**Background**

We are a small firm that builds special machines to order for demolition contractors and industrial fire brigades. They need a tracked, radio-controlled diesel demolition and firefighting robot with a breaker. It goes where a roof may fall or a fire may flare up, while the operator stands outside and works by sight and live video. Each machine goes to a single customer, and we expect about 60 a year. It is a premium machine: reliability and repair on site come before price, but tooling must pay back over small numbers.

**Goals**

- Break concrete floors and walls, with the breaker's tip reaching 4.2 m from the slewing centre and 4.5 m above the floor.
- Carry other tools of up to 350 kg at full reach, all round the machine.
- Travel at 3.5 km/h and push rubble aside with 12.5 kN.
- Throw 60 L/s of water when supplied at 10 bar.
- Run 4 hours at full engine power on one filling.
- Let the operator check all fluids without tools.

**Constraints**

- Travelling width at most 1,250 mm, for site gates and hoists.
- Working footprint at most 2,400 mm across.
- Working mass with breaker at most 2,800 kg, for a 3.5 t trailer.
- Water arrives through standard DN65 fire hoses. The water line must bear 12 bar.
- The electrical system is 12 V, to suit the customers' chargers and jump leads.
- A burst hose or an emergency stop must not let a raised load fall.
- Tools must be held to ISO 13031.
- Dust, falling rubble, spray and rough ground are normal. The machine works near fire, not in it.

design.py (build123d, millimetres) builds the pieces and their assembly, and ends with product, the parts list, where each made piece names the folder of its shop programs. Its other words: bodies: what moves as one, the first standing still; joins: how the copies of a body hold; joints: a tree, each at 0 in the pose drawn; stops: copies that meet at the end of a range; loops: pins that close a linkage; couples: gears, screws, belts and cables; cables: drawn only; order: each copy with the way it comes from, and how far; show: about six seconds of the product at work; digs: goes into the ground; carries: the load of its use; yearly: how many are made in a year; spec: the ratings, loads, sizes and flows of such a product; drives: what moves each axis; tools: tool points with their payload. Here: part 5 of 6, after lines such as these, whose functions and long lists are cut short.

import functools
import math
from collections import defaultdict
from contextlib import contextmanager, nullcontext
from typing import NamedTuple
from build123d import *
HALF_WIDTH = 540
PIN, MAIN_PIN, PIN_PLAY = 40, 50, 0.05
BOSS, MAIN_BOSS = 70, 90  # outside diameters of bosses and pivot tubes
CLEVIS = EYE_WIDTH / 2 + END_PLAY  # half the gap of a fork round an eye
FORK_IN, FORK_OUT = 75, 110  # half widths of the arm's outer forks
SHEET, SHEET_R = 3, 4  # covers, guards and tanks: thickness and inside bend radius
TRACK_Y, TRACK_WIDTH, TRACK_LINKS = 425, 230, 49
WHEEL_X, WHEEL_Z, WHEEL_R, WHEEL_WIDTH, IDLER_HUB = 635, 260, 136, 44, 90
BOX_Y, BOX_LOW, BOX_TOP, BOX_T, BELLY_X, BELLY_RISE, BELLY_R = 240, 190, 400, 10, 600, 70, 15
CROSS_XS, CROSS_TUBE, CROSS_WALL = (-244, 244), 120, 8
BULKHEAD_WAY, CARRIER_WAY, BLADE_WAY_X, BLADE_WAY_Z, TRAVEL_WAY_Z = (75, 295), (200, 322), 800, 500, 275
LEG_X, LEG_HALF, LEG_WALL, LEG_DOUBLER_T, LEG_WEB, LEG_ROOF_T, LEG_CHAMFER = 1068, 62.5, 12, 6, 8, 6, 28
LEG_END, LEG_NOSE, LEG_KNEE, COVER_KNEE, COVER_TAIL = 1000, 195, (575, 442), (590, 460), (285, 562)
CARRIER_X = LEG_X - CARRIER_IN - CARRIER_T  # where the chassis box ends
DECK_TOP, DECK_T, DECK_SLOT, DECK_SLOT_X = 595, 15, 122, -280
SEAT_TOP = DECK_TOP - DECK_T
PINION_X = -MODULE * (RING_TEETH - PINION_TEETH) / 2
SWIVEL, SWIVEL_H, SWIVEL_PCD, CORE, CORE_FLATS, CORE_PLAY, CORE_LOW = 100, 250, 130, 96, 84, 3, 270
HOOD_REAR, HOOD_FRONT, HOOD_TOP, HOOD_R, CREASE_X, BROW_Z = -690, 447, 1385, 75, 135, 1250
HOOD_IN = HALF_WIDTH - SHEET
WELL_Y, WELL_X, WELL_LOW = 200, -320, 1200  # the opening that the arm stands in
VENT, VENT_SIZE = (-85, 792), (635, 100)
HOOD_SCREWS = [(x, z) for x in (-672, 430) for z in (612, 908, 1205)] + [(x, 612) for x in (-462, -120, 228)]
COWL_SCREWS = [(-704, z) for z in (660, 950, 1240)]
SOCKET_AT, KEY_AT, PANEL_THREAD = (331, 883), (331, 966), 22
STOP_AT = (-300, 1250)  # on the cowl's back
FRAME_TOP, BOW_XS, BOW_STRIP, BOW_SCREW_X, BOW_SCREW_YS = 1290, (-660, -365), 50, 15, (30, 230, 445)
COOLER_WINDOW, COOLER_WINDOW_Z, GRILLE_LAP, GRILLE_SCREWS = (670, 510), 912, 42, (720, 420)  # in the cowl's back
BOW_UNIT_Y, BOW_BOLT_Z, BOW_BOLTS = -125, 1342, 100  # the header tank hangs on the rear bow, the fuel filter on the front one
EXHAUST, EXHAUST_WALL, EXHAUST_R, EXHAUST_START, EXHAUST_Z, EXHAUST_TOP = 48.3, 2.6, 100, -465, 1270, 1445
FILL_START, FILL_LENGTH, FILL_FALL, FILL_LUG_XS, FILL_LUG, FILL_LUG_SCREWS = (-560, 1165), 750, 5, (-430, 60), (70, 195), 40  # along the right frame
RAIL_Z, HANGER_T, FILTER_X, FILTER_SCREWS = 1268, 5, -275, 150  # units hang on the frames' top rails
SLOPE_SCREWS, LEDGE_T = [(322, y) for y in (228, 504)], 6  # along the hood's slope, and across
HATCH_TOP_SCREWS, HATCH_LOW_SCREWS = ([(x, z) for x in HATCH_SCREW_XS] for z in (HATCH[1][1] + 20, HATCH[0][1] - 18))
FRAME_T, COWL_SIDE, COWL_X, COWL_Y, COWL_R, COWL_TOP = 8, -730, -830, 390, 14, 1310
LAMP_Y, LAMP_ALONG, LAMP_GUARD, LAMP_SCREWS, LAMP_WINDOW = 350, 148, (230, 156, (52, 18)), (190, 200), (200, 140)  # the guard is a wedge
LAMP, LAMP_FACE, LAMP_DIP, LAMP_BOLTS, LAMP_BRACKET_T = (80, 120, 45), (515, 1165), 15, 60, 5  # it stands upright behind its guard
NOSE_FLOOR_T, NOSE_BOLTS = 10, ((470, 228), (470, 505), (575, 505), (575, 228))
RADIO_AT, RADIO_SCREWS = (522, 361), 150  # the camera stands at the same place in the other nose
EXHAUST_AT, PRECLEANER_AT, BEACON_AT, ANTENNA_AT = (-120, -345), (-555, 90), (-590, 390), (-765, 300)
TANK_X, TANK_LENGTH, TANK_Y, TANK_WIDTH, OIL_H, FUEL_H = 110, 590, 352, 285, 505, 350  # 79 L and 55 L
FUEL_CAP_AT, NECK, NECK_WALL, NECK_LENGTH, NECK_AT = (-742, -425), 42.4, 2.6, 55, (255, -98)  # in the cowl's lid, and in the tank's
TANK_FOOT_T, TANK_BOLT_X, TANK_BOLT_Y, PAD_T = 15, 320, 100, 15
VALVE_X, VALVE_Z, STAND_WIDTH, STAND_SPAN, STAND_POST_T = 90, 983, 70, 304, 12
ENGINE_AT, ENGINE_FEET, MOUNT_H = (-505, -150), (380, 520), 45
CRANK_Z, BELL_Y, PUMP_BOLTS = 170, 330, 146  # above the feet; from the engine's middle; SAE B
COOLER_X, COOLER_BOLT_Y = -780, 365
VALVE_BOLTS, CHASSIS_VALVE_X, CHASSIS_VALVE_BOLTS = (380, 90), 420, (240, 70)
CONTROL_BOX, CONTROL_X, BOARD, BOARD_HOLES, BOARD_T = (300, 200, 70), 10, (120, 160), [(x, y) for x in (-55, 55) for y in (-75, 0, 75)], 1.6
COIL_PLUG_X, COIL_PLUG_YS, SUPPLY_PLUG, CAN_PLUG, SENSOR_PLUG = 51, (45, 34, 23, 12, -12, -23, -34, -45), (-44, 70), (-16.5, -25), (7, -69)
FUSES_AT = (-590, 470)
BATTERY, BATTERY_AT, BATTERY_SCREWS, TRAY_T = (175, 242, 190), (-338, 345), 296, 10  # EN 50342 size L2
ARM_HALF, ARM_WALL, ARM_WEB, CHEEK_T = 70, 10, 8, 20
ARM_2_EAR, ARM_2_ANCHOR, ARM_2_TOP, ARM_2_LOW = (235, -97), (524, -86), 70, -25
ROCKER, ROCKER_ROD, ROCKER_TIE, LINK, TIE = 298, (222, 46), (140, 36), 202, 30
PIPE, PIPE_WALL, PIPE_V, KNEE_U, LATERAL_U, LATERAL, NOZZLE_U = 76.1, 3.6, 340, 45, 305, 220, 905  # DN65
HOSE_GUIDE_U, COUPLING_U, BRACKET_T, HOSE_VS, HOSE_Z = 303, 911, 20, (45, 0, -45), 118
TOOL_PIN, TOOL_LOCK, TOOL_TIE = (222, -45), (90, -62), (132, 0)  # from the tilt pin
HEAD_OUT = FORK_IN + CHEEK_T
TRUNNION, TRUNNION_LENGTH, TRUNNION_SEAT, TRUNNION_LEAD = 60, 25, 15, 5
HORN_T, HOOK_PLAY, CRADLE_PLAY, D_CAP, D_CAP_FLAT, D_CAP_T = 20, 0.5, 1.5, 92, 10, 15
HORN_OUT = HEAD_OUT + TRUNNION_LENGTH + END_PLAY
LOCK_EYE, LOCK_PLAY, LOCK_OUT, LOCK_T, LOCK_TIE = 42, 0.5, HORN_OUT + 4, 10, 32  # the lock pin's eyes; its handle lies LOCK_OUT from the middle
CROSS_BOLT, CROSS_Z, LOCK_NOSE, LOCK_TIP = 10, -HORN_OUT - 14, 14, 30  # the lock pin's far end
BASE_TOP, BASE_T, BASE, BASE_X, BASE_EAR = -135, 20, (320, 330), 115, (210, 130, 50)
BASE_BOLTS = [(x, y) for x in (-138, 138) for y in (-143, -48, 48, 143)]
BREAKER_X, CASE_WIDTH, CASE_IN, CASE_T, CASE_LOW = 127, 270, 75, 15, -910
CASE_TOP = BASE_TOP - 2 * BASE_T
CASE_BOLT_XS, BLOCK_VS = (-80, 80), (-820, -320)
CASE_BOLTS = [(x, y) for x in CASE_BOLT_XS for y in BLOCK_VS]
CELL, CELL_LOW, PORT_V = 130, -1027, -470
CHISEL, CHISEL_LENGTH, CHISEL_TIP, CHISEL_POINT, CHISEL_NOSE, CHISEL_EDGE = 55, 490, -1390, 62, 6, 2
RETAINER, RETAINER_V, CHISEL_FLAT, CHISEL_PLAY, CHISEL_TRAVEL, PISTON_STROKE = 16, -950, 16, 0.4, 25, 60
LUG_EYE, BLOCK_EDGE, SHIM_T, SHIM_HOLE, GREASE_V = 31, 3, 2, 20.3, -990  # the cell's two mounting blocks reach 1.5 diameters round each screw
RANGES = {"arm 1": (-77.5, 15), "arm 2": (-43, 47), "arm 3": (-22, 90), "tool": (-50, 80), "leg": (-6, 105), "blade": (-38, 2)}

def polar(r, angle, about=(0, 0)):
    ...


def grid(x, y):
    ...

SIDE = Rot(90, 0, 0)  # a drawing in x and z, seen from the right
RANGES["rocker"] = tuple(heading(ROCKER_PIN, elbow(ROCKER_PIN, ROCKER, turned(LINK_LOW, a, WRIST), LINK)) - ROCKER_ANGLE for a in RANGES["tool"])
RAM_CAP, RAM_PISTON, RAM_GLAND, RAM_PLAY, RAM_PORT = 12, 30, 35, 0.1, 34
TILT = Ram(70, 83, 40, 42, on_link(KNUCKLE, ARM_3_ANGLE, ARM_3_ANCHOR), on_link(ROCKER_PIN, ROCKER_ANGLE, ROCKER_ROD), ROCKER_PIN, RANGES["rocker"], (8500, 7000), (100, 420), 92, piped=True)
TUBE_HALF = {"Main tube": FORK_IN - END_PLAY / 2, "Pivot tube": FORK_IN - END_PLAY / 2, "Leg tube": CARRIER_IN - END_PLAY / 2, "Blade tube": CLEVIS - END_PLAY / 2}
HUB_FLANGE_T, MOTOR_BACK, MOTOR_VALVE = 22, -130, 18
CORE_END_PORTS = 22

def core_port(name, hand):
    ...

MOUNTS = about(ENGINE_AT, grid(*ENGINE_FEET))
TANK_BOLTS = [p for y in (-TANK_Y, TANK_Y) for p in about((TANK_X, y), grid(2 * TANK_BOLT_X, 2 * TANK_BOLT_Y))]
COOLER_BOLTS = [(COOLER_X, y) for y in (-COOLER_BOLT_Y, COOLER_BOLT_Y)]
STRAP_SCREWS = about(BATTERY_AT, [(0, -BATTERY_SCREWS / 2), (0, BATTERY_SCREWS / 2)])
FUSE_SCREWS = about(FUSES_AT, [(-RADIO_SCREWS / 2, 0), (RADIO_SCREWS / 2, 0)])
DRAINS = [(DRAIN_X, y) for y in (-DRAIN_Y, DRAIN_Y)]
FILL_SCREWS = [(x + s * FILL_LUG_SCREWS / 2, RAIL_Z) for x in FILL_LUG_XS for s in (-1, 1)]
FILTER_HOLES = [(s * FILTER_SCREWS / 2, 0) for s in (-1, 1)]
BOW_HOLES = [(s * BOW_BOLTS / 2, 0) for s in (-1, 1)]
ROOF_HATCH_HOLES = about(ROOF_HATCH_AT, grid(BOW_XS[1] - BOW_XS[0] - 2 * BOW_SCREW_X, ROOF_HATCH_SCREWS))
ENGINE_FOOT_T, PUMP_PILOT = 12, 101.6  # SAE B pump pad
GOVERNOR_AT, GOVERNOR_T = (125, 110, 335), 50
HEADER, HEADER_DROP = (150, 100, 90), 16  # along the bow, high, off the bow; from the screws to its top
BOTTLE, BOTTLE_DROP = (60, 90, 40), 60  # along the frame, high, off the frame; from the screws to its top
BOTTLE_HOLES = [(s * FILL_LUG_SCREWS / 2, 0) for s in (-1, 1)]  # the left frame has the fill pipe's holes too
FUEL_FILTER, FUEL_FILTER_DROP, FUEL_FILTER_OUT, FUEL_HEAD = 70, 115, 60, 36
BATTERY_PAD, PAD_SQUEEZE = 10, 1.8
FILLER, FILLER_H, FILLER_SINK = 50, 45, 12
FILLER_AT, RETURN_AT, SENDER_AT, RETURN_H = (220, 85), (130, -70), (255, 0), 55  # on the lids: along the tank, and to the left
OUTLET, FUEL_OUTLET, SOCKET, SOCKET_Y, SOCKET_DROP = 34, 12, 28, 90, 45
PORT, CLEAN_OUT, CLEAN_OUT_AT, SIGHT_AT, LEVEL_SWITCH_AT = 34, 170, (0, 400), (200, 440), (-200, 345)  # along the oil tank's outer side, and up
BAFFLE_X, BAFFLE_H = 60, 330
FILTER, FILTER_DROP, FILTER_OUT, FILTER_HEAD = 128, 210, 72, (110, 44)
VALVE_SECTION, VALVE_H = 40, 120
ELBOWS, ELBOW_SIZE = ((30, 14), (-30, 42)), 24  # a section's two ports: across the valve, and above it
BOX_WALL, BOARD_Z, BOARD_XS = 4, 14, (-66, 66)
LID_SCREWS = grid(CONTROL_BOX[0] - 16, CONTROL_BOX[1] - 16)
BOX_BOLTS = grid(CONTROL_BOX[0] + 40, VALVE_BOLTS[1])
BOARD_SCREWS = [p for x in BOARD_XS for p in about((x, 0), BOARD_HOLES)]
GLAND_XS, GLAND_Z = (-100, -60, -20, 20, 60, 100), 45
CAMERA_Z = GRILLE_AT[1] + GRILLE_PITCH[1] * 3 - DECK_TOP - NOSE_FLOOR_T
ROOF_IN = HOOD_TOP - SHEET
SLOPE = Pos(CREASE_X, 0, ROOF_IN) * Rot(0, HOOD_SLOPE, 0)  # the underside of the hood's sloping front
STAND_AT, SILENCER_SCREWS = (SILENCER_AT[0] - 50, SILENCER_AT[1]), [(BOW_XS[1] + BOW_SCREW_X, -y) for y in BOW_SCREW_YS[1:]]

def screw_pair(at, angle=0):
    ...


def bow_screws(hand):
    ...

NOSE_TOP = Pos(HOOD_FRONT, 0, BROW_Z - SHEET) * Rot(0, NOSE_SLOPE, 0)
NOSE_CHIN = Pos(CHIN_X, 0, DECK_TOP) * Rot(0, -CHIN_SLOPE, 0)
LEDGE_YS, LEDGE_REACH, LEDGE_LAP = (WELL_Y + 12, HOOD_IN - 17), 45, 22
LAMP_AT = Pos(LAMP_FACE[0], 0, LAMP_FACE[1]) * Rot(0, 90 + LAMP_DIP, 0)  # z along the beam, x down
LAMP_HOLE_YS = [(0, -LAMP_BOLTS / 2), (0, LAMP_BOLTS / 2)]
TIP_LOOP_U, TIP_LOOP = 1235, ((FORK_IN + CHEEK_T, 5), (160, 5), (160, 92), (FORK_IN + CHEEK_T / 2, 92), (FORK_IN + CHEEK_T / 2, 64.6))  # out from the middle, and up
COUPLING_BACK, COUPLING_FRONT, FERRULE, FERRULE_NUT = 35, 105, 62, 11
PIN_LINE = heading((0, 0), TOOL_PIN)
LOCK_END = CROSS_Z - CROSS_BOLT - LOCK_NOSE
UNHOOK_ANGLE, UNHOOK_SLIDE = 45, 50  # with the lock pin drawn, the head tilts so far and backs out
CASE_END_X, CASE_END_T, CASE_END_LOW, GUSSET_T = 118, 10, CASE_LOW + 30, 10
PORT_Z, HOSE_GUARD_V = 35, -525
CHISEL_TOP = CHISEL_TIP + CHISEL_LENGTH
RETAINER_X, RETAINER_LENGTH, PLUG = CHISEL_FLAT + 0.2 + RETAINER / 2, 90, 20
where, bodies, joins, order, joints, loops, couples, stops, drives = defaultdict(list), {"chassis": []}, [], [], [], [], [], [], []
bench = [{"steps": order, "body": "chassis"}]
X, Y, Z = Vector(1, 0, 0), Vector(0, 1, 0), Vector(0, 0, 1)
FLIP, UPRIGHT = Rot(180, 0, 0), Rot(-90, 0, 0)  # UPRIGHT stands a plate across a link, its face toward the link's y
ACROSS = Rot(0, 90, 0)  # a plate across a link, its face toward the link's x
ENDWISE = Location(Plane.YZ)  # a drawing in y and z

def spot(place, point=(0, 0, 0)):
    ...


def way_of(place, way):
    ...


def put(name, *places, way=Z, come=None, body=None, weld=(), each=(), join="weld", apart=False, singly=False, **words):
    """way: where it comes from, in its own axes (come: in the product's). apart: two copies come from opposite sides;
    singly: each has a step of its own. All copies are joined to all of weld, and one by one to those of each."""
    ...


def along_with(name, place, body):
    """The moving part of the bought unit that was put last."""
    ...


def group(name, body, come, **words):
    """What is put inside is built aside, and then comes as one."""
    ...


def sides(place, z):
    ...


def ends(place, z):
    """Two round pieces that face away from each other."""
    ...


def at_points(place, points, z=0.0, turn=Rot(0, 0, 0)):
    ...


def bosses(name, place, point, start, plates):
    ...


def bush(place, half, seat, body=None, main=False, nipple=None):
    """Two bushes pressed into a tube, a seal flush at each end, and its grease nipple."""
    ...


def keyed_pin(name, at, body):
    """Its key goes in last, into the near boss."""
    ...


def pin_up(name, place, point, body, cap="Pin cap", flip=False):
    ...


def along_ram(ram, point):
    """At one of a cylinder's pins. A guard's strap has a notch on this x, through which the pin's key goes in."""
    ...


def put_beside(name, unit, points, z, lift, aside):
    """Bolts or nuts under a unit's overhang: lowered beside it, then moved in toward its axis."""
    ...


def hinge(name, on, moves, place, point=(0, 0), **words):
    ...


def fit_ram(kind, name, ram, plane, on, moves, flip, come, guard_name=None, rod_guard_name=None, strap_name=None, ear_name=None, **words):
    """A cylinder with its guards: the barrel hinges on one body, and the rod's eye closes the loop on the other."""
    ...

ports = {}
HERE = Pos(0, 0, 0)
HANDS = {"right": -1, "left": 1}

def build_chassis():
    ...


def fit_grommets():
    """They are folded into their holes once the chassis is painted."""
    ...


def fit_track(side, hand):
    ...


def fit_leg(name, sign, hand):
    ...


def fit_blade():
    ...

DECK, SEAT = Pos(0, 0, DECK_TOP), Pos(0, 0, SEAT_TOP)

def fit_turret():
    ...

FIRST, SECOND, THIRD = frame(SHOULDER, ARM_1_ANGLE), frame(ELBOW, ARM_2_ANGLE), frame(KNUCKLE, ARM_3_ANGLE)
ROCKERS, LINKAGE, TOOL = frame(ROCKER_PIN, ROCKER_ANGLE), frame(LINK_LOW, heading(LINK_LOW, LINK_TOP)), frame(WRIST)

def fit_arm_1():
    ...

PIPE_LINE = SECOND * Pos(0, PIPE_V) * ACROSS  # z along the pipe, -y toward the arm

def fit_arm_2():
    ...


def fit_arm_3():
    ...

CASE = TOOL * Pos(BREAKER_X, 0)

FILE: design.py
def build_breaker():
    level = lambda v: TOOL * Pos(BASE_X, v) * UPRIGHT
    with group("breaker casing", "tool", Z):
        flange = put("Breaker flange", level(CASE_TOP + BASE_T / 2))
        walls = put("Breaker side", *sides(CASE, CASE_IN + CASE_T / 2), apart=True, weld=flange)
        back = put("Breaker back", CASE * Pos(-CASE_END_X, 0) * ACROSS, way=-Z, weld=flange + walls)
        put("Hose guard", CASE * Pos(-CASE_END_X - CASE_END_T / 2, HOSE_GUARD_V) * UPRIGHT, way=-X, weld=back)
        for wall, out in zip(walls, (1, -1)):
            put("Breaker gusset", *(CASE * Pos(x, CASE_TOP, out * (CASE_IN + CASE_T)) * Rot(0, -90 * out, 0) for x in CASE_BOLT_XS), way=X, weld=flange + [wall])
        for point in CASE_BOLTS:
            bosses("Bolt guard", CASE, point, CASE_IN + CASE_T, walls)
    unit = put("Breaker cell", CASE, way=X) + along_with("Breaker piston", CASE * Pos(0, CHISEL_TOP) * UPRIGHT, "piston")
    put("Cell shim", *(at for v in BLOCK_VS for at in sides(CASE * Pos(0, v), CASE_IN - SHIM_T / 2)), way=X)
    put("Grease nipple", CASE * Pos(CELL / 2, GREASE_V) * ACROSS, travel=20)
    put("Casing screw", *at_points(CASE, CASE_BOLTS, CASE_IN + CASE_T))
    put("Nut M20, thread lock", *at_points(CASE, CASE_BOLTS, -CASE_IN - CASE_T, FLIP))
    chisel = put("Chisel", CASE * Pos(0, CHISEL_TIP) * UPRIGHT, way=-Z, body="chisel")
    retainer = put("Retainer pin", CASE * Pos(RETAINER_X, RETAINER_V))
    put("Retainer plug, thread lock", *ends(CASE * Pos(RETAINER_X, RETAINER_V), CELL / 2))
    with group("coupler adapter", "tool", Z):
        base = put("Coupler base", level(BASE_TOP - BASE_T / 2))
        horns = put("Coupler horn", *sides(TOOL, HORN_OUT - HORN_T / 2), way=Y, weld=base)
        for at in (TOOL, TOOL * Pos(*TOOL_PIN) * Rot(0, 0, 180)):
            put("Coupler cap", *ends(at, HORN_OUT + D_CAP_T / 2), each=horns, travel=30)
    put("Flange bolt", *at_points(level(CASE_TOP), BASE_BOLTS, 0, FLIP))
    put("Nut M16, thread lock", *at_points(level(BASE_TOP), BASE_BOLTS), travel=25)
    upward = {"type": "slide", "on": "tool", "at": spot(CASE, (0, CHISEL_TOP, 0)), "axis": [0, 0, 1]}
    joints.append({"name": "piston", "moves": "piston", "range": [0, PISTON_STROKE], **upward})
    joints.append({"name": "chisel", "moves": "chisel", "range": [0, CHISEL_TRAVEL], "after": {"piston": PISTON_STROKE}, "holds_by": "load", **upward})
    stops.extend([{"joint": "piston", "at": 0, "between": unit}, {"joint": "piston", "at": PISTON_STROKE, "between": unit},
                  {"joint": "chisel", "at": 0, "between": chisel + retainer}, {"joint": "chisel", "at": CHISEL_TRAVEL, "between": chisel + unit[:1]}])
    drives.append({"joint": "piston", "by": unit, "rated": 13000, "peak": 19000, "speed": 2400})


def fit_tool():
    with group("rocker", "rocker", way_of(ROCKERS, Y)):
        tie = put("Rocker tie", ROCKERS * Pos(*ROCKER_TIE))
        plates = put("Rocker", *sides(ROCKERS, FORK_IN + CHEEK_T / 2), apart=True, weld=tie)
        bosses("Deep boss", along_ram(TILT, TILT.eye), (0, 0), CLEVIS, plates)
        for u in (0, ROCKER):
            bosses("Fork boss", ROCKERS, (u, 0), FORK_IN, plates)
    pin_up("Fork pin", ROCKERS, (0, 0), "rocker")
    unit = fit_ram("Tilt", "tilt", TILT, SIDE, "arm 3", "rocker", False, Y, "Tilt barrel guard", "Tilt rod guard", "Tilt guard strap", "Tilt guard ear")
    pin_up("Strap pin", along_ram(TILT, TILT.base), (0, 0), "arm 3")
    pin_up("Long pin", along_ram(TILT, TILT.eye), (0, 0), "rocker")
    seats = LINKAGE * Rot(0, 0, -90), LINKAGE * Pos(LINK, 0) * Rot(0, 0, -90)
    with group("link", "link", X):
        post = put("Link post", LINKAGE)
        for at, tube in zip(seats, put("Pivot tube", *seats, weld=post)):
            bush(at, TUBE_HALF["Pivot tube"], [tube], nipple=BOSS)
    pin_up("Fork pin", ROCKERS, (ROCKER, 0), "rocker")
    with group("coupler head", "tool", -Z):
        tie = put("Coupler tie", TOOL * Pos(*TOOL_TIE))
        plates = put("Coupler head plate", *sides(TOOL, FORK_IN + CHEEK_T / 2), apart=True, weld=tie)
        for point in ((0, 0), TOOL_PIN):
            bosses("Coupler boss", TOOL, point, FORK_IN, plates)
    bench[-1]["body"] = "tool"
    for at in (TOOL, TOOL * Pos(*TOOL_PIN)):
        keyed_pin("Coupler pin", at, "tool")
        put("Trunnion", *ends(at, HEAD_OUT), travel=30)
        put("Coupler screw, thread lock", *ends(at, HEAD_OUT + TRUNNION_LENGTH), travel=50)
    unhook = {"at": spot(TOOL, (*TOOL_PIN, 0)), "axis": way_of(TOOL, Z), "angle": UNHOOK_ANGLE}
    with group("breaker", "tool", -Z, turn=unhook, path=[way_of(TOOL, Vector(*move)) for move in (polar(UNHOOK_SLIDE, PIN_LINE + UNHOOK_ANGLE), polar(200, UNHOOK_ANGLE - 90))]):
        build_breaker()
    lock = TOOL * Pos(*TOOL_LOCK) * Rot(0, 0, 90)
    with group("lock pin", "tool", way_of(TOOL, Z), travel=LOCK_OUT - LOCK_END + 10):
        put("Lock pin", lock)
        put("Coupler lock", TOOL * Pos(0, 0, LOCK_OUT + LOCK_T / 2), travel=30)
        put("Pin bolt, thread lock", lock * Pos(0, 0, LOCK_OUT + LOCK_T))
    put("Lock bolt", TOOL * Pos(*TOOL_TIE, LOCK_OUT + LOCK_T))
    across = lock * Pos(0, 0, CROSS_Z) * ACROSS
    put("Cross bolt", across * Pos(0, 0, (PIN - PIN_PLAY) / 2))
    put("Cross bolt nut", across * FLIP * Pos(0, 0, (PIN - PIN_PLAY) / 2), travel=20)
    hinge("tool", "arm 3", "tool", TOOL, range=RANGES["tool"])
    hinge("rocker", "arm 3", "rocker", ROCKERS)
    hinge("link", "rocker", "link", ROCKERS, (ROCKER, 0))
    loops.append({"between": ["link", "tool"], "at": spot(LINKAGE), "axis": way_of(TOOL, Z)})
    drives.append({"joint": "tool", "by": unit, "rated": 4700, "peak": 11400, "speed": 45, "brake": True})


ENGINE = DECK * Pos(*ENGINE_AT, MOUNT_H)
PUMP = ENGINE * Pos(0, BELL_Y, CRANK_Z) * UPRIGHT
OIL_LID, FUEL_LID = (DECK * Pos(TANK_X, y, TANK_FOOT_T + height + SHEET) for y, height in ((TANK_Y, OIL_H), (-TANK_Y, FUEL_H)))
VALVE, CONTROL = Pos(VALVE_X, -TANK_Y, VALVE_Z), OIL_LID * Pos(CONTROL_X - TANK_X, 0, PAD_T)
RETURN = OIL_LID * Pos(*RETURN_AT) * Rot(0, 0, -90) * SIDE
FRAME_IN = HOOD_IN - FRAME_T
FILL_PIPE = Pos(FILL_START[0], NECK / 2 + HANGER_T - FRAME_IN, FILL_START[1]) * Rot(0, 90 + FILL_FALL, 0)
FILTER_AT = Pos(FILTER_X, FRAME_IN, RAIL_Z) * SIDE
BOTTLE_AT = Pos(FILL_LUG_XS[0], FRAME_IN, RAIL_Z) * SIDE
HEADER_AT = Pos(BOW_XS[0] + FRAME_T / 2, BOW_UNIT_Y, BOW_BOLT_Z) * ENDWISE
FUEL_FILTER_AT, EXHAUST_LUG_AT = (Pos(BOW_XS[1] - FRAME_T / 2, y, BOW_BOLT_Z) * Rot(0, 0, 180) * ENDWISE for y in (BOW_UNIT_Y, EXHAUST_AT[1]))


def on_oil_tank(point):
    """On its outer side, behind the hood's hatch."""
    return DECK * Pos(TANK_X + point[0], TANK_Y + TANK_WIDTH / 2, TANK_FOOT_T + point[1]) * UPRIGHT


def build_tank(kind, y, height, outlet_z, lid_at, **words):
    base, oil = DECK * Pos(TANK_X, y, TANK_FOOT_T), kind == "Oil"
    with group(kind.lower() + " tank", "turret", Z if oil else X, **words):
        tub = put(kind + " tank tub", base * ENDWISE)
        baffle = put("Oil tank baffle", base * ENDWISE * Pos(0, 0, BAFFLE_X), way=Y, weld=tub) if oil else []
        lid = put(kind + " tank lid", base * ENDWISE, way=Y, weld=tub + baffle)
        put(kind + " tank front", base * ENDWISE * Pos(0, 0, TANK_LENGTH / 2 - 6), weld=tub + lid)
        end = base * ENDWISE * Pos(0, 0, 6 - TANK_LENGTH / 2)
        with group(kind.lower() + " tank back", "turret", -X):
            back = put(kind + " tank back", end)
            put("Tank outlet" if oil else "Fuel outlet", end * Pos(0, outlet_z) * Rot(0, -90, 0), way=X, weld=back)
            put("Tank socket", end * Pos(-math.copysign(SOCKET_Y, y), height - SOCKET_DROP) * FLIP, weld=back)
        joins.extend([back[0], other, "weld"] for other in tub + lid)
        put("Tank foot", *(base * Rot(0, 0, turn) * Pos(TANK_BOLT_X, 0, -TANK_FOOT_T / 2) for turn in (0, 180)), way=-Z, weld=tub)
        put("Tank drain", DECK * Pos(*DRAINS[oil], TANK_FOOT_T) * FLIP, weld=tub)
        if oil:
            put("Tank pad", *(CONTROL * Pos(x, 0, -PAD_T / 2) for x in (BOX_BOLTS[0][0], BOX_BOLTS[-1][0])), weld=lid)
            put("Filler", lid_at * Pos(*FILLER_AT), weld=lid)
            put("Tank return", RETURN, way=Y, weld=lid, travel=OIL_H)
            for name, point in (("Clean-out cover", CLEAN_OUT_AT), ("Sight glass", SIGHT_AT), ("Oil level switch", LEVEL_SWITCH_AT)):
                put(name, on_oil_tank(point), weld=lid)
        else:
            put("Fuel level sender", lid_at * Pos(*SENDER_AT), weld=lid, travel=FUEL_H)
            put("Fuel neck", lid_at * Pos(*NECK_AT, -FILLER_SINK), weld=lid)


def fit_power_pack():
    bench[-1]["body"] = "turret"
    put("Engine mount", *at_points(DECK, MOUNTS))  # engine and pump rock on these, though they are listed with the turret
    with group("engine", "turret", Z, path=[[0, 0, 55], [-700, 0, 0]]):  # from behind, under the roof bows
        put("Engine", ENGINE)
        put("Pump", PUMP)
        put("Unit bolt, thread lock", *at_points(PUMP, [(-PUMP_BOLTS / 2, 0), (PUMP_BOLTS / 2, 0)], 14), travel=35)
    put_beside("Nut M12, thread lock", ENGINE, grid(*ENGINE_FEET), ENGINE_FOOT_T, 25, 75)
    put("Cooler", DECK * Pos(COOLER_X, 0), way=-X)
    put("Unit bolt, thread lock", *at_points(DECK, COOLER_BOLTS, 15))
    build_tank("Oil", TANK_Y, OIL_H, OIL_H / 2, OIL_LID, travel=800)
    build_tank("Fuel", -TANK_Y, FUEL_H, FUEL_H - SOCKET_DROP, FUEL_LID, travel=850)
    put("Unit bolt, thread lock", *at_points(DECK, TANK_BOLTS, TANK_FOOT_T), path=[[0, 0, 45], [0, 45, 0], [0, 0, 900]])
    from_the_side = [[0, 0, 60], [0, 400, 0]]
    put("Battery", DECK * Pos(*BATTERY_AT), path=from_the_side)
    with group("battery strap", "turret", Z):
        strap = put("Battery strap", DECK * Pos(*BATTERY_AT, TRAY_T) * ENDWISE)
        put("Battery pad", DECK * Pos(*BATTERY_AT, BATTERY[2] + BATTERY_PAD / 2 - PAD_SQUEEZE), way=-Z, weld=strap, join="glue")
    put("Cover screw, thread lock", *at_points(DECK, STRAP_SCREWS, TRAY_T + SHEET), path=[[0, 0, 220], [0, 450, 0]])
    put("Fuse box", DECK * Pos(*FUSES_AT) * Rot(0, 0, 90))
    put("Cover screw, thread lock", *at_points(DECK, FUSE_SCREWS, SHEET), path=[[0, 0, 150], [50, 0, 0], [0, 400, 0]])
    put("Main valve", VALVE)
    put("Unit bolt, thread lock", *at_points(VALVE, grid(*VALVE_BOLTS), 16))
    put("Control box", CONTROL)
    put("Unit bolt, thread lock", *at_points(CONTROL, BOX_BOLTS, 16))
    put("Valve driver board", *at_points(CONTROL, [(x, 0) for x in BOARD_XS], BOARD_Z))
    put("Board screw, thread lock", *at_points(CONTROL, BOARD_SCREWS, BOARD_Z + BOARD_T))
    put("Control box lid", CONTROL * Pos(0, 0, CONTROL_BOX[2] + 2.5))
    put("Lid screw, thread lock", *at_points(CONTROL, LID_SCREWS, CONTROL_BOX[2] + 5))


def fit_service_points():
    """What is checked or changed in service hangs on the frame, under a hatch."""
    right_rail = Pos(0, -FRAME_IN, 0) * Rot(0, 0, 180) * SIDE
    with group("fill pipe", "turret", Z, path=[[0, 5, 0], [0, 0, -50], [0, -300, 0]]):
        pipe = put("Fill pipe", FILL_PIPE)
        put("Fill pipe lug", *at_points(right_rail, [(-x, RAIL_Z) for x in FILL_LUG_XS], HANGER_T / 2), way=-Z, weld=pipe)
    put("Cover screw, thread lock", *at_points(right_rail, [(-x, z) for x, z in FILL_SCREWS], HANGER_T))
    put("Return filter", FILTER_AT, path=[[0, 0, -60], [0, 400, 0]])
    put("Cover screw, thread lock", *at_points(FILTER_AT, FILTER_HOLES, HANGER_T))
    put("Slew oil bottle", BOTTLE_AT, path=[[0, 0, -60], [0, 400, 0]])
    put("Cover screw, thread lock", *at_points(BOTTLE_AT, BOTTLE_HOLES, HANGER_T))
    with group("exhaust pipe", "turret", Z, path=[[-10, 0, 0], [0, 0, -15], [0, -60, 0]]):
        pipe = put("Exhaust pipe", Pos(0, EXHAUST_AT[1], 0) * SIDE)
        put("Exhaust lug", EXHAUST_LUG_AT * Pos(0, 0, HANGER_T / 2), weld=pipe)
    put("Cover screw, thread lock", *at_points(EXHAUST_LUG_AT, BOW_HOLES, HANGER_T))
    for name, at in (("Header tank", HEADER_AT), ("Fuel filter", FUEL_FILTER_AT)):
        put(name, at, path=[way_of(at, Z * 40), [0, 0, 300]])
        put("Cover screw, thread lock", *at_points(at, BOW_HOLES, HANGER_T), path=[way_of(at, Z * 40), [0, 0, 300]])


def in_panel(name, place):
    put(name, place)
    put("Panel nut", place * FLIP * Pos(0, 0, SHEET))


def fit_nose(side, hand):
    mirror_flat = Rot(0, 0, 0) if hand > 0 else FLIP
    lamp = Pos(0, hand * LAMP_Y, 0) * LAMP_AT
    window, unit = NOSE_TOP * Pos(LAMP_ALONG, hand * LAMP_Y), DECK * Pos(RADIO_AT[0], hand * RADIO_AT[1], NOSE_FLOOR_T)
    with group(side + " nose", "turret", X):
        wall = put(side.title() + " nose", HERE)
        with group(side + " nose top", "turret", way_of(NOSE_TOP, Z)):
            top = put("Nose top", NOSE_TOP * Pos(0, 0, SHEET / 2) * mirror_flat)
            put("Nose ledge", SLOPE * Pos(0, 0 if hand > 0 else -sum(LEDGE_YS)), way=-Z, weld=top)
            put("Lamp bracket", lamp * Pos(0, 0, -LAMP[2] - LAMP_BRACKET_T / 2), way=X, weld=top)
            put("Weld nut", *at_points(window, grid(*LAMP_SCREWS), 0, FLIP), weld=top, travel=20)
        joins.append([*top, *wall, "weld"])
        put("Nose chin", NOSE_CHIN * Pos(0, 0, SHEET / 2) * mirror_flat, come=(0, 0, -1), weld=wall)
        put("Nose floor", DECK * Pos(0, 0, NOSE_FLOOR_T / 2) * mirror_flat, come=(-1, 0, 0), weld=wall)
        put("Work light", lamp, come=(1, 0, 0.6))
        put("Lamp screw, thread lock", *at_points(lamp, LAMP_HOLE_YS, -LAMP[2] - LAMP_BRACKET_T, FLIP))
        put("Lamp guard", window * Pos(0, 0, SHEET) * ENDWISE, way=Y)
        put("Lamp screw, thread lock", *at_points(window, grid(*LAMP_SCREWS), 2 * SHEET))
        put("Camera" if hand > 0 else "Radio receiver", unit, way=-X)
        put("Cover screw, thread lock", *at_points(unit, [(0, -RADIO_SCREWS / 2), (0, RADIO_SCREWS / 2)], SHEET), travel=20)
    put("Small bolt, thread lock", *at_points(DECK, [(x, hand * y) for x, y in NOSE_BOLTS], -DECK_T, FLIP), travel=30)


def on_wall(hand, points):
    return [Pos(x, hand * HALF_WIDTH, z) * Rot(-90 * hand, 0, 0) for x, z in points]


def fit_covers():
    for side, hand in HANDS.items():
        fit_nose(side, hand)
    back = Pos(COWL_X, 0, COOLER_WINDOW_Z) * Rot(0, 0, 180) * ENDWISE
    with group("cowl", "turret", -X):
        wall = put("Cowl", HERE)
        lid = put("Cowl lid", Pos(0, 0, COWL_TOP - SHEET / 2), weld=wall)
        put("Cowl brow", Pos(HOOD_REAR - SHEET / 2, 0, 0) * ENDWISE, way=Y, weld=lid)
        filler = put("Filler", Pos(*FUEL_CAP_AT, COWL_TOP), weld=lid)
        put("Fuel neck", Pos(*FUEL_CAP_AT, COWL_TOP) * FLIP, weld=filler)
        put("Weld nut", *at_points(back, grid(*GRILLE_SCREWS), -SHEET, FLIP), weld=wall, travel=20)
        in_panel("Stop button", Pos(COWL_X, *STOP_AT) * Rot(0, -90, 0))
        in_panel("Antenna", Pos(*ANTENNA_AT, COWL_TOP))
    put("Cover screw, thread lock", *on_wall(-1, COWL_SCREWS), *on_wall(1, COWL_SCREWS))
    roof_top = Pos(0, 0, HOOD_TOP)
    for side, hand in HANDS.items():
        with group(side + " hood", "turret", Z, path=[[0, hand * 5, 10], [0, 0, 90], [0, hand * 25, 0], [0, 0, 750]]):  # it rests on the deck, the bows and the nose's ledge
            skin = put(side.title() + " hood side", HERE)
            slope = put("Hood slope", SLOPE * Pos(0, 0, SHEET / 2) * (Rot(0, 0, 0) if hand > 0 else FLIP), come=way_of(SLOPE, Z), weld=skin)
            wall = put("Well wall", Pos(0, hand * (WELL_Y + SHEET / 2), 0) * SIDE, come=(0, 0, -1), weld=skin + slope)
            put("Well back", Pos(WELL_X - SHEET / 2, hand * (WELL_Y + SHEET) / 2, (ROOF_IN + WELL_LOW) / 2) * ENDWISE, come=(0, 0, -1), weld=skin + wall)
            put("Vent baffle", Location(Plane((VENT[0], hand * HOOD_IN, VENT[1]), x_dir=(0, 0, 1), z_dir=(hand, 0, 0))), way=Y, weld=skin)
            if hand < 0:
                in_panel("Tether socket", on_wall(hand, [SOCKET_AT])[0])
                in_panel("Key switch", on_wall(hand, [KEY_AT])[0])
            else:
                put("Hatch sill", Pos(0, HOOD_IN - FRAME_T / 2, 0) * SIDE, weld=skin)
                put("Pre-cleaner", roof_top * Pos(*PRECLEANER_AT) * Rot(0, 0, 90))
                put("Beacon", roof_top * Pos(*BEACON_AT) * Rot(0, 0, 90))
                put("Cover screw, thread lock", *at_points(roof_top, screw_pair(PRECLEANER_AT, 90) + screw_pair(BEACON_AT, 90), -SHEET, FLIP))
        screws = [at for at in bow_screws(hand) if at not in SILENCER_SCREWS]
        put("Cover screw, thread lock", *on_wall(hand, HOOD_SCREWS), *at_points(roof_top, screws), *at_points(SLOPE, [(u, hand * y) for u, y in SLOPE_SCREWS], SHEET))
    put("Service hatch", Pos(0, HALF_WIDTH + SHEET / 2, 0) * SIDE, way=-Z)
    put("Hand screw", *(at * Pos(0, 0, SHEET) for at in on_wall(1, HATCH_TOP_SCREWS + HATCH_LOW_SCREWS)), travel=25)
    put("Silencer", roof_top)
    put("Small bolt, thread lock", *at_points(roof_top, SILENCER_SCREWS, HANGER_T), travel=30)
    put("Roof hatch", roof_top * Pos(0, 0, SHEET / 2), path=[[0, 0, 20], [-60, 0, 0], [0, 0, 400]])
    put("Hand screw", *at_points(roof_top, ROOF_HATCH_HOLES, SHEET), travel=25)
    put("Cooler grille", back * Pos(0, 0, SHEET / 2))
    put("Hand screw", *at_points(back, grid(*GRILLE_SCREWS), SHEET), travel=25)


LEGS = {f"{end} {side} leg": (sign, hand) for end, sign in (("front", 1), ("rear", -1)) for side, hand in HANDS.items()}
build_chassis()
fit_grommets()
for side, hand in HANDS.items():
    fit_track(side, hand)
fit_blade()
for name, (sign, hand) in LEGS.items():
    fit_leg(name, sign, hand)
fit_turret()
fit_arm_1()
fit_arm_2()
fit_arm_3()
fit_tool()
fit_power_pack()
fit_service_points()
fit_covers()


# ---------------------------------------------------------------- hoses and cables
# Oil: tank > dip pipe and suction hose > pump (70 L/min, 230 bar) > main valve > cooler > return filter > tank. The main valve's eight
#   sections feed the dipper and tilt cylinders, the breaker, the lift and boom cylinders, the slew motor, and through the swivel the
#   two travel motors. Its carry-over port feeds the chassis valve through the swivel; five sections there feed the legs and the blade.
#   The load signal of both valves sets the pump. A pilot line shifts both travel motors to second speed. The cases of the pump and of
#   the three motors drain to the tank's socket. The travel and slew brakes are applied by springs and released by the working pressure.
# Fuel: filler in the cowl's lid > elbow > fill pipe > elbow > tank > pick-up > cock and filter > injection pump; the leak-off returns to
#   the tank's socket, which is vented to the filler.
# Coolant: engine > cooler > engine; the header tank is the highest point, and has the cap. Exhaust: manifold > bellows > pipe > silencer.
# Water: the supply hose is coupled to the inlet on the arm, and a second one to the capped branch; the pipe is open to the nozzle.
# Hoses are tied in bundles; the ties, the hose clips and most end fittings are left out
# The loops over the joints hang free between their guides and couplings; their points name the body that they move with most
# The leads to the units in the hood halves, the noses and the cowl have plugs, and slack to part them by.
# Rails:
#   +12 V battery   60 Ah battery and 55 A alternator; starter 250 A on 35 mm2; 80 A main fuse in the fuse box; glow plugs 40 A
#   +12 V keyed     through the key switch, 30 A, each on its own fuse and cable from the fuse box: radio receiver 1 A, which feeds the
#                   camera 0.3 A; beacon 1 A; engine governor 5 A; and the relays below. The stop button doesn't cut this rail
#   +12 V valves    through the stop contactor, 2 x 15 A: both valve driver boards and the engine's run solenoid
#   +5 V            regulator on each board, 0.1 A: controller, CAN transceiver, multiplexer and sensor inputs
# Loads and inputs (every cable has its own return core). Each output is a fused high-side switch whose current the controller reads and
# regulates; a coil's other end returns to ground through a shunt, so a core that chafes to the frame cannot switch it on:
#   16 main valve coils, 1.2 A each        board 1, outputs 1-16, 32-core cable
#   10 chassis valve coils, 1.2 A each     board 2, outputs 1-10, 20-core cable through the swivel's slip ring
#   starter solenoid; fans 2 x 10 A; work lights 2 x 2.3 A; nozzle actuator 3 A (two relays); second-speed coil 1.2 A
#                                          board 2, outputs 11-16, switch their relays in the fuse box
#   engine governor                        4 cores from the fuse box: +12 V keyed, ground, and the glow relay's coil, which it times.
#                                          Over CAN the remote sets its speed, and it reports speed, oil pressure and coolant
#   fuel level sender                      board 1, input 1
#   filter blockage and oil level switches board 2, inputs 1-2
#   radio receiver                         4 cores from the fuse box: +12 V keyed, ground, and both sides of its stop relay; the camera's
#                                          video and the tether socket go to it
#   CAN bus                                one line, ended by the 120 ohm of the two boards: board 1 > gland 1 > governor > receiver > gland 4 > board 2
#   stop button                            +12 V keyed > button > receiver's stop relay > stop contactor's coil > ground: it cuts all valve
#                                          coils and the fuel, so the spools centre and the brakes and load-holding valves close.
#                                          A board that reads current in an output that is off has the receiver open that relay
cables = []
BREAKER_HOSE, ARM_HOSE, SMALL_HOSE, PILOT_HOSE, HARNESS, LEAD = 24, 20, 14, 10, 12, 7  # outside diameters


def lay(d, leave, *runs, arrive, finish="black rubber"):
    """Each run is a body and the points at which it carries the hose; leave and arrive are the directions at both ends."""
    held = [(body, Vector(point)) for body, *points in runs for point in points]
    between = [(b[1] - a[1]).normalized() + (c[1] - b[1]).normalized() for a, b, c in zip(held, held[1:], held[2:])]
    ways = [Vector(leave), *between, Vector(arrive)]
    cables.append({"d": d, "finish": finish,
                   "through": [[body, [round(v, 1) for v in point], [round(v, 3) for v in way.normalized()]] for (body, point), way in zip(held, ways)]})


def to_port(d, leave, *runs, ram, side, back=False):
    """Ends on a cylinder's fitting, going toward its rod, or back toward its base."""
    at, way = ports[ram][side], -1 if back else 1
    lay(d, leave, *runs, (ram + " barrel", spot(at, (-way * RAM_PORT / 2, 0, 0))), arrive=way_of(at, X * way))


def valve_port(section, side):
    """The elbows on top of the main valve face the middle of the machine."""
    across, height = ELBOWS[side]
    return Vector(spot(VALVE, ((section - 3.5) * VALVE_SECTION, across + ELBOW_SIZE / 2, VALVE_H + height)))


SLACK_AT = (215, 1040)  # the arm's hoses hang round this point, and pay out as the arm goes down


def lay_arm_hoses(side, hand):
    along = way_of(SECOND, X)
    on_arm = lambda u, v: spot(SECOND, (u, v, -hand * HOSE_Z))
    for k, (v, d) in enumerate(zip(HOSE_VS, (BREAKER_HOSE, ARM_HOSE, ARM_HOSE))):
        start, y, inward = valve_port(2 - k, side), hand * 145, 27 * k
        x, z, r = *SLACK_AT, 125 + inward
        across = [(start.X - 8, -225, 1138), (start.X - 60, -50, 1060), (start.X - 25, 105, 975 - inward * 0.7)] if hand > 0 else [(start.X + 10, -215, 1105), (x - r - 2, y - 3, z - 35)]
        lay(d, Y, ("turret", start, *across, (x, y, z - r), (x + r, y, z + 5)),
            ("arm 1", (300 + inward, y, 1290 + inward / 2), (175 + inward, y, 1420 + inward / 2), (112 + inward * 1.1, y, 1553)),
            ("arm 2", (215 + inward / 2, y, 1680 - inward), on_arm(HOSE_GUIDE_U, v * 0.6), on_arm(620, v * 0.9), on_arm(COUPLING_U - COUPLING_BACK - FERRULE, v)), arrive=along)
    breaker, tilt, dipper = (on_arm(COUPLING_U + COUPLING_FRONT, v) for v in HOSE_VS)
    port = spot(CASE, (-CELL / 2 - 26, PORT_V, -hand * PORT_Z))
    if hand < 0:
        lay(BREAKER_HOSE, along, ("arm 2", breaker, (1170, -165, 2270), (1255, -175, 2195)), ("arm 3", (1228, -165, 1886), (1250, -150, 1621), (1396, -140, 1427)),
            ("tool", (1578, -110, 1367), (1812, -55, 1400), port), arrive=X)
        loop = (1235, -148, 2225), (1335, -145, 2305), (1425, -140, 2270), (1465, -135, 2150), (1425, -132, 2018), (1320, -132, 1975)
    else:
        lay(BREAKER_HOSE, along, ("arm 2", breaker, (1230, 180, 2285), (1400, 165, 2230)), ("arm 3", (1433, 150, 2057), (1402, 150, 1856), (1371, 150, 1625), (1414, 150, 1439)),
            ("tool", (1518, 150, 1383), (1801, 70, 1370), port), arrive=X)
        loop = (1220, 124, 2183), (1300, 149, 2160), (1334, 181, 2093), (1304, 198, 2017), (1220, 181, 1972)  # 650 long: it bends on 4 diameters at the least
    flank = ports["dipper"][side].position
    lay(ARM_HOSE, along, ("arm 2", dipper, *loop), ("dipper barrel", flank + ((35, -76, 22) if hand < 0 else (24, 78, -10)), flank), arrive=-Y * hand)
    to_port(ARM_HOSE, along, ("arm 2", tilt, (1150, hand * 122, 2236), spot(SECOND, (TIP_LOOP_U, 60, -hand * 130))), ("arm 3", (1298, hand * 134, 2386), (1390, hand * 122, 2376), (1510, hand * 110, 2308)),
            ("tilt barrel", (1635, hand * 58, 2228)), ram="tilt", side=side)
    boom, lift = valve_port(4, side), valve_port(3, side)
    if hand < 0:
        to_port(ARM_HOSE, Y, ("turret", boom, (118, -215, 1100), (175, -182, 950), (300, -180, 815), (450, -160, 820)), ("arm 1", (528, -100, 935), (520, -52, 1070)), ram="boom", side=side)
        to_port(ARM_HOSE, Y, ("turret", lift, (85, -215, 1112), (190, -150, 1075), (268, -112, 990), (198, -100, 912), (120, -88, 990)), ("lift barrel", (88, -60, 1150)), ram="lift", side=side)
    else:
        to_port(ARM_HOSE, Y, ("turret", boom, (95, -215, 1150), (5, -90, 1085), (-5, 40, 1020), (130, 112, 1000), (400, 112, 1060)), ("arm 1", (500, 85, 1020), (520, 48, 925)), ram="boom", side=side, back=True)
        to_port(ARM_HOSE, Y, ("turret", lift, (55, -215, 1165), (-40, -90, 1170), (-55, 30, 1170), (25, 85, 1130)), ("lift barrel", (95, 56, 1005)), ram="lift", side=side, back=True)


def to_swivel(d, start, angle, height):
    """Down between the fuel tank and the arm's hoses, then over the deck's rib."""
    port = lambda r, rise=0: (*polar(r, angle), SEAT_TOP + height + rise)
    lay(d, Y, ("turret", start, (start.X - 5, -192, start.Z - 50), ((start.X + port(170)[0]) / 2 + 20, -184, SEAT_TOP + height + 95), port(135, 20), port(SWIVEL / 2)), arrive=(*polar(-1, angle), 0))


def from_core(d, port, hand, way, *points, arrive, **words):
    """From a port of the swivel's core, or from its end, through the front bulkhead; way: where it lies in the grommet."""
    y, z = hand * (BULKHEAD_WAY[0] + way[0]), BULKHEAD_WAY[1] + way[1]
    if port:
        at = core_port(port, hand)
        leave, start = way_of(at, Z), [spot(at), spot(at, (0, 0, 50)), *([(70, hand * 130, (at.position.Z + z) / 2)] if d < ARM_HOSE else [])]
    else:
        x = hand * CORE_END_PORTS
        leave, start = -Z, [(x, 0, CORE_LOW), (x + 35, hand * 18, CORE_LOW - 45), (150, hand * 38, CORE_LOW - 20)]
    lay(d, leave, ("chassis", *start, (CROSS_XS[1], y, z), *((x, hand * y, z) for x, y, z in points)), arrive=arrive, **words)

def lay_undercarriage_hoses(side, hand):
    slew = valve_port(5, side)
    lay(SMALL_HOSE, Y, ("turret", slew, (150, -210, slew.Z - 15), (135 + hand * 8, -176, 990), (70, -135 + hand * 10, 880), (-20, hand * 20 - 25, 856), (PINION_X + 75, hand * 20, 853)), arrive=-X)
    flank = lambda x: VALVE.position + (x, 55, 28)
    for k in (0, 1):
        to_swivel(ARM_HOSE, valve_port(6 + k, side), -80 - hand * 24, 195 + 35 * k)  # travel motors
    to_swivel(ARM_HOSE, flank(60 + hand * 20), -80 - hand * 24, 160)  # the chassis valve's supply and return
    to_swivel(PILOT_HOSE, flank(120 + hand * 8), -80, 195 + hand * 18)  # load signal and second speed
    motor = TRACK_Y + MOTOR_BACK - MOTOR_VALVE
    for d, port, way, x, z in ((ARM_HOSE, "forward", (4, 20), 20, -2), (ARM_HOSE, "back", (8, -6), -20, -2), (PILOT_HOSE, "drain", (26, 26), 12, 30), (PILOT_HOSE, "second speed", (34, 8), -12, 30)):
        from_core(d, port, hand, way, (400, 128 - x * 0.8, WHEEL_Z + z + 12), (WHEEL_X + x - 85, 145 - x, WHEEL_Z + z), (WHEEL_X + x - 5, motor - 62, WHEEL_Z + z), (WHEEL_X + x, motor, WHEEL_Z + z), arrive=Y * hand)
    valve_end = 5 * VALVE_SECTION / 2 + 8
    from_core(ARM_HOSE, "valve", hand, (-24, 10), (CHASSIS_VALVE_X - valve_end, 40, 315), arrive=X)
    if hand > 0:
        from_core(PILOT_HOSE, None, hand, (-30, -14), (CHASSIS_VALVE_X - valve_end, 35, 290), arrive=X)  # load signal
    under = BOX_TOP - VALVE_H
    for end, sign in (("front", 1), ("rear", -1)):
        for k in (0, 1):
            start, x = (CHASSIS_VALVE_X + sign * (20 + 40 * k), hand * (15 + 25 * k), under), sign * LEG_X + (2 * k - 1) * 32
            name, y, z = f"{end} {list(HANDS)[side]} leg", hand * (BULKHEAD_WAY[0] - 14 + 18 * k), BULKHEAD_WAY[1] - 31
            run = [(start[0] + 130, y, 240), (WHEEL_X + 70, y * 1.2, 260)] if sign > 0 else [(start[0] - 70, (start[1] + y) / 2, 252), *((at, y, z) for at in CROSS_XS[::-1])]
            y, z = CARRIER_WAY[0], CARRIER_WAY[1] - 8 + 16 * k
            port = min((0, 1), key=lambda n: abs(ports[name][n].position.X - x))
            at_rod = abs(ports[name][port].position.Y) > LEG_KNEE[0] - 100
            slack = [(x, hand * out, up) for out, up in ([(250, 335), (290, 368), (340, 380), (430, 332)] if at_rod else [(235, 350), (255, 388), (295, 402)])]
            to_port(SMALL_HOSE, (sign, 0, -1), ("chassis", start, *run, (sign * 880, hand * (y - 25), z - 5), (sign * CARRIER_X, hand * y, z), (sign * (CARRIER_X + 40), hand * (y + 8), z + 2), *slack[:-2]),
                    (name + " barrel", *slack[-2:]), ram=name, side=port)
    to_port(SMALL_HOSE, X, ("chassis", (CHASSIS_VALVE_X + valve_end, hand * 20, 340), (BLADE_WAY_X - 75, hand * 16, 345), (BLADE_WAY_X, hand * 12, BOX_TOP + 5), (885, hand * 9, 485),
                            (CARRIER_X, hand * 8, BLADE_WAY_Z + 4)), ("blade barrel", (LEG_X, hand * 14, 521)), ram="blade", side=side)


def lay_power_pack():
    hose = lambda d, leave, *points, arrive, **words: lay(d, leave, ("turret", *points), arrive=arrive, **words)
    back = TANK_X - TANK_LENGTH / 2 + 6
    drain, leak_off = ((back - 20, s * (TANK_Y - SOCKET_Y), DECK_TOP + TANK_FOOT_T + height - SOCKET_DROP) for s, height in ((1, OIL_H), (-1, FUEL_H)))
    hose(40, -X, (back - 30, TANK_Y, 862), (-330, 340, 866), (-440, 330, 840), arrive=(-1, 0, -0.4))  # suction
    hose(26, Z, (-505, 260, 880), (-420, 215, 1000), (-270, 60, 1020), (-245, -240, 1020), (-170, -345, 1015), (-78, -352, 1013), arrive=X)  # pressure
    hose(PILOT_HOSE, Z, (-505, 350, 920), (-400, 285, 1020), (-250, 80, 1055), (-225, -240, 1055), (-150, -385, 1045), (-78, -390, 1040), arrive=X)  # load signal
    hose(30, -X, (-78, -345, 1078), (-200, -405, 1058), (-242, -480, 900), (-275, -490, 715), (-385, -492, 627), (-510, -492, 614), (-650, -490, 620), (-762, -440, 660), (COOLER_X - 8, -335, 700), arrive=Y)  # return to the cooler, on the deck under the belt
    into, out_of = (spot(FILTER_AT, (s * FILTER_HEAD[0] / 2, 0, FILTER_OUT)) for s in (-1, 1))
    hose(30, X, (-753, 320, 1150), (-620, 352, 1205), (-500, 440, 1268), into, arrive=X)  # to the filter
    hose(30, X, out_of, (-50, 478, 1258), (120, 480, 1240), (215, 432, 1196), spot(RETURN, (-60, RETURN_H, 0)), arrive=-Y)  # to the tank
    hose(SMALL_HOSE, (1, 0, 1), (-454, 285, 861), (-370, 280, 960), (-280, 266, 1055), drain, arrive=X)  # pump case
    hose(SMALL_HOSE, Y, (0, SWIVEL / 2, 765), (-50, 140, 795), (-215, 175, 920), (-265, 225, 1030), drain, arrive=(1, 0.3, 0.2))  # travel motor cases
    hose(PILOT_HOSE, Y, (PINION_X, 48, 845), (-200, 140, 890), (-240, 190, 970), (-260, 228, 1035), drain, arrive=(1, 0.4, 0.2))  # slew motor case
    hose(PILOT_HOSE, -Z, spot(BOTTLE_AT, (0, -BOTTLE_DROP - BOTTLE[1], BOTTLE[2] / 2)), (-405, 500, 1030), (-290, 488, 950), (-222, 440, 840), (-215, 340, 790), (-215, 200, 755), (-213, 120, 720),
         (*polar(58, 110, (PINION_X, 0)), 710), arrive=(*polar(-1, 110), 0))  # slew gearbox's oil; it falls all the way, so that air rises to the bottle
    hose(34, -X, (-623, -400, 1090), (-708, -378, 1112), (-718, -270, 1138), (-753, -190, 1150), arrive=(-1, 1, 0))  # moulded coolant hoses
    hose(34, X, (-753, -320, 640), (-690, -310, 655), (-625, -300, 700), arrive=(1, 0, 0.8))
    header = lambda along, down: spot(HEADER_AT, (along, -HEADER_DROP - down, 0))
    hose(22, -X, header(-20, HEADER[1] - 18), (-712, -140, 1232), (-770, -130, 1190), arrive=(-1, 0, -1.2))  # the header tank fills the cooler
    hose(8, -X, header(40, 30), (-745, -80, 1268), (-790, -70, 1190), arrive=-Z)  # and takes its air
    into, out_of = (spot(FUEL_FILTER_AT, (s * FUEL_FILTER / 2, 0, FUEL_FILTER_OUT)) for s in (1, -1))
    hose(HARNESS, -X, (back - 30, -TANK_Y, leak_off[2]), (-272, -322, 935), (-290, -245, 1080), (-360, -222, 1200), (-420, -205, 1318), into, arrive=Y)  # fuel
    hose(HARNESS, Y, out_of, (-420, -35, 1315), (-365, -25, 1200), (-300, -110, 1090), (-292, -210, 920), (-355, -280, 830), arrive=(-1, -0.3, -0.4))
    hose(PILOT_HOSE, X, (-358, -262, 880), (-280, -262, 895), leak_off, arrive=X)
    neck, stub = (*FUEL_CAP_AT, COWL_TOP - NECK_LENGTH), spot(FUEL_LID, (*NECK_AT, NECK_LENGTH - FILLER_SINK))
    hose(50, -Z, neck, spot(FILL_PIPE), arrive=way_of(FILL_PIPE, Z))  # moulded elbows at both ends of the fill pipe
    hose(50, way_of(FILL_PIPE, Z), spot(FILL_PIPE, (0, 0, FILL_LENGTH)), stub, arrive=-Z)
    hose(PILOT_HOSE, -X, leak_off, (-240, -282, 935), (-252, -345, 1020), (-262, -435, 1130), (-330, -494, 1178), (-560, -498, 1200), (-660, -470, 1245), (neck[0] + NECK / 2, neck[1], 1280), arrive=(-1, 0.4, 0.2))  # the tank's vent, tied to the fill pipe
    hose(50, Z, (-650, -300, 1128), (EXHAUST_START, EXHAUST_AT[1], EXHAUST_Z), arrive=X, finish="stainless steel")  # lagged bellows, clamped on manifold and exhaust pipe
    hose(50, -Z, (*PRECLEANER_AT, HOOD_TOP - 25), (-535, 110, 1290), (-490, 140, 1236), arrive=(1, 0.3, -1.4))  # intake; it is clamped through the hatch


def gland(k):
    return CONTROL.position + (GLAND_XS[k], -CONTROL_BOX[1] / 2 + 8, GLAND_Z)


def lay_board_leads():
    """Each plug's cores run to the gland of their cable."""
    coils = [(way * COIL_PLUG_X, way * y) for way in (1, -1) for y in COIL_PLUG_YS]
    for x, coil_glands, can_gland, sensor_gland in zip(BOARD_XS, ([2] * 16, [3] * 10 + [0] * 6), (1, 4), (1, 5)):
        for d, (u, v), k in [(5, SUPPLY_PLUG, 0), (4, CAN_PLUG, can_gland), (4, SENSOR_PLUG, sensor_gland), *((3, at, k) for at, k in zip(coils, coil_glands))]:
            plug = CONTROL.position + (x + u, v, BOARD_Z + BOARD_T)
            over = [plug + (0, -10, 32), gland(k) + (0, 22, 1)] if plug.Y - gland(k).Y > 40 else []
            lay(d, Z, ("turret", plug, *over, gland(k)), arrive=-Y, finish="grey plastic")


def lay_electrics():
    wire = lambda d, leave, *points, arrive, finish="black plastic": lay(d, leave, ("turret", *points), arrive=arrive, finish=finish)
    plus, minus = (DECK.position + (BATTERY_AT[0] + 60, BATTERY_AT[1] + y, BATTERY[2] + 18) for y in (90, -90))
    fuses = lambda k: DECK.position + (FUSES_AT[0] - 48 + 12 * k, FUSES_AT[1], 110)
    outside = lambda k: (gland(k) - (0, 30, 0), gland(k) - (0, 78, 35))
    radio, camera = (DECK.position + (RADIO_AT[0], hand * RADIO_AT[1], NOSE_FLOOR_T) for hand in HANDS.values())
    wire(HARNESS, Z, plus, (-380, 440, 900), (-600, 380, 920), (-700, 230, 880), (-680, 120, 855), arrive=-Y, finish="red plastic")  # starter
    wire(HARNESS, Z, minus, (-275, 200, 860), (-290, 100, 825), (-355, 60, 800), arrive=-X)  # earth strap
    wire(10, Z, plus, (-380, 475, 860), (-510, 475, 800), fuses(8), arrive=-Z, finish="red plastic")
    wire(10, Z, minus, (-330, 300, 850), (-400, 420, 850), (-500, 450, 790), fuses(8) - Y * 25, arrive=-Z)
    wire(HARNESS, -Y, gland(0), *outside(0), (-170, 172, 1095), (-270, 220, 1100), (-330, 340, 1040), (-400, 450, 960), (-540, 475, 800), fuses(7), arrive=-Z)  # supply and relay coils
    governor = lambda y: spot(ENGINE * Pos(GOVERNOR_AT), (GOVERNOR_T / 2, y, 0))
    wire(LEAD, -Y, gland(1), *outside(1), (-110, 150, 1095), (-240, 110, 1090), (-300, 40, 1050), (-318, -10, 990), governor(10), arrive=-X)  # CAN from board 1 to the governor
    wire(LEAD, X, governor(-30), (-312, -85, 940), (-270, -150, 820), (-150, -172, 715), (150, -180, 680), (415, -192, 705), (466, -268, 800), (500, -325, 838), radio + (0, 25, 190), arrive=-Z)  # CAN on to the receiver
    wire(10, Z, fuses(6) + Y * 25, (-535, 505, 830), (-450, 440, 985), (-350, 300, 975), (-310, 120, 965), (-318, 35, 972), governor(50), arrive=-X)  # the governor's supply, and its glow relay's coil
    wire(5, -Y, gland(1), outside(1)[0], (-45, 175, 1110), (-30, 175, 1000), (-65, 120, 775), (-75, -110, 755), (150, -182, 735), (370, -186, 800), (385, -200, 980), (375, -290, 1030),
         spot(FUEL_LID, (*SENDER_AT, 16)), arrive=-Z)  # fuel level
    wire(HARNESS, -Y, gland(2), *outside(2), (-70, 90, 1115), (-125, -100, 1100), (-80, -175, 1052), (-50, -237, 1043), arrive=-Y)  # main valve coils
    wire(HARNESS, -Y, gland(3), *outside(3), (15, 172, 1040), (-5, 70, 935), (0, 0, SEAT_TOP + SWIVEL_H), arrive=-Z)  # slip ring
    from_core(HARNESS, None, -1, (-30, -14), (285, 66, 290), (CHASSIS_VALVE_X - 2 * VALVE_SECTION - 17, 85, BOX_TOP - VALVE_H / 2), arrive=X, finish="black plastic")  # chassis valve coils
    wire(LEAD, Z, fuses(5) + Y * 20, (-520, 480, 900), (-330, 200, 1120), (-215, -60, 1090), (-170, -290, 1075), (-78, -320, 1070), arrive=X)  # second-speed coil
    wire(LEAD, -Y, gland(4), *outside(4), (20, 185, 1000), (-60, 130, 760), (-70, -120, 740), (150, -184, 720), (420, -190, 780), (465, -260, 850), (505, -340, 860), radio + Z * 190, arrive=-Z)  # CAN from the receiver to board 2
    wire(LEAD, -Y, gland(5), outside(5)[0], (70, 218, 1205), (-120, 232, 1215), (-245, 310, 1255), spot(FILTER_AT, (0, 0, FILTER_OUT + FILTER_HEAD[0] / 2)), arrive=Y)  # filter switch
    wire(5, -Y, gland(5), outside(5)[0], (170, 215, 1180), (205, 300, 1160), (200, 470, 1135), (60, 520, 1120), (-70, 526, 1040), spot(on_oil_tank(LEVEL_SWITCH_AT), (0, -12, 13)), arrive=-Z)  # oil level switch
    across = [(-590, 450, 770), (-600, 400, 720), (-480, 175, 620), (-275, 165, 660), (-266, 60, 690), (-262, -200, 690), (-235, -470, 840), (-175, -520, 905), (0, -520, 925)]
    for hand, run in ((1, [(-620, 505, 800), (-400, 505, 892), (0, 512, 892), (410, 495, 950)]), (-1, [*(Vector(point) + Z * 10 for point in across), (380, -505, 1010)])):
        wire(LEAD, Z, fuses(6) - Y * (10 - 10 * hand), *run, (425, hand * 420, 1110), spot(Pos(0, hand * LAMP_Y, 0) * LAMP_AT, (LAMP[0] / 2 - 9, 0, -LAMP[2])), arrive=way_of(LAMP_AT, Z))  # work lights
    wire(LEAD, -X, camera + (-30, 0, CAMERA_Z), (440, 280, 820), (400, 188, 760), (0, 170, 735), (-82, 0, 735), (0, -170, 725), (400, -184, 740), (440, -290, 750), radio + (-33, 0, 150), arrive=X)  # video
    wire(LEAD, X, (SOCKET_AT[0] + 9, 28 - HALF_WIDTH, SOCKET_AT[1]), (415, -508, 872), (445, -470, 850), (452, -405, 785), radio + (-33, -30, 170), arrive=X)  # tether
    wire(LEAD, -X, (KEY_AT[0] - 9, 28 - HALF_WIDTH, KEY_AT[1]), (250, -520, 950), *reversed(across), fuses(5), arrive=-Z)  # key switch
    wire(LEAD, Z, fuses(4) - Y * 25, *(Vector(point) - Z * 10 for point in across), (200, -520, 895), (330, -518, 835), (415, -495, 790), (450, -420, 765), radio + (-33, -30, 130), arrive=X)  # the receiver's supply, and its stop relay's two cores
    wire(LEAD, X, (COWL_X + 32, *STOP_AT), (-765, -255, 1275), (-775, -100, 1286), (-715, 200, 1262), (-690, 400, 1190), (-670, 450, 1000), fuses(1), arrive=-Z)  # stop button
    wire(LEAD, Z, fuses(3), (-600, 455, 1000), (-596, 440, 1260), (*BEACON_AT, HOOD_TOP), arrive=Z)  # beacon
    for k, y in ((0, 168), (2, -168)):
        wire(LEAD, Z, fuses(k), (-680, 420, 850), (-715, 330, 900), (-705, y + 60, 900), (COOLER_X + 41, y, DECK_TOP + 300), arrive=-X)  # fans
    wire(LEAD, Z, fuses(4), (-600, 400, 940), (-660, 190, 965), (-665, 100, 892), arrive=(0, -0.3, -1))  # starter solenoid, run solenoid and alternator
    wire(10, Z, fuses(2) - Y * 25, (-615, 400, 1000), (-590, 220, 1095), spot(ENGINE, (-60, 270, 460)), arrive=-Y)  # glow plugs
    wire(5, -Z, (*ANTENNA_AT, COWL_TOP - 32), (-725, 240, 1250), (-682, 100, 1285), (-674, -120, 1320), (-672, -400, 1305), (-600, -495, 1250), (-430, -510, 1228), (-150, -512, 1215), (220, -505, 1195), (400, -440, 1080), (470, -390, 920), radio + (0, -30, 190), arrive=-Z)  # antenna
    lay(LEAD, Z, ("turret", fuses(4) + Y * 20, (-560, 490, 900), (-300, 300, 1080), (-200, 165, 1040), (40, 175, 960), (215, 172, 900), (345, 172, 1040)), ("arm 1", (300, 170, 1290), (160, 170, 1420), (100, 165, 1560)),
        ("arm 2", spot(SECOND, (40, 130, -120)), spot(SECOND, (200, 100, -50)), *(spot(SECOND, (u, ARM_2_TOP + 10, -40)) for u in (330, 500, 700)), spot(SECOND, (830, 150, -25)),
         spot(PIPE_LINE, (0, -88, NOZZLE_U + 90))), arrive=way_of(SECOND, X))  # nozzle actuator
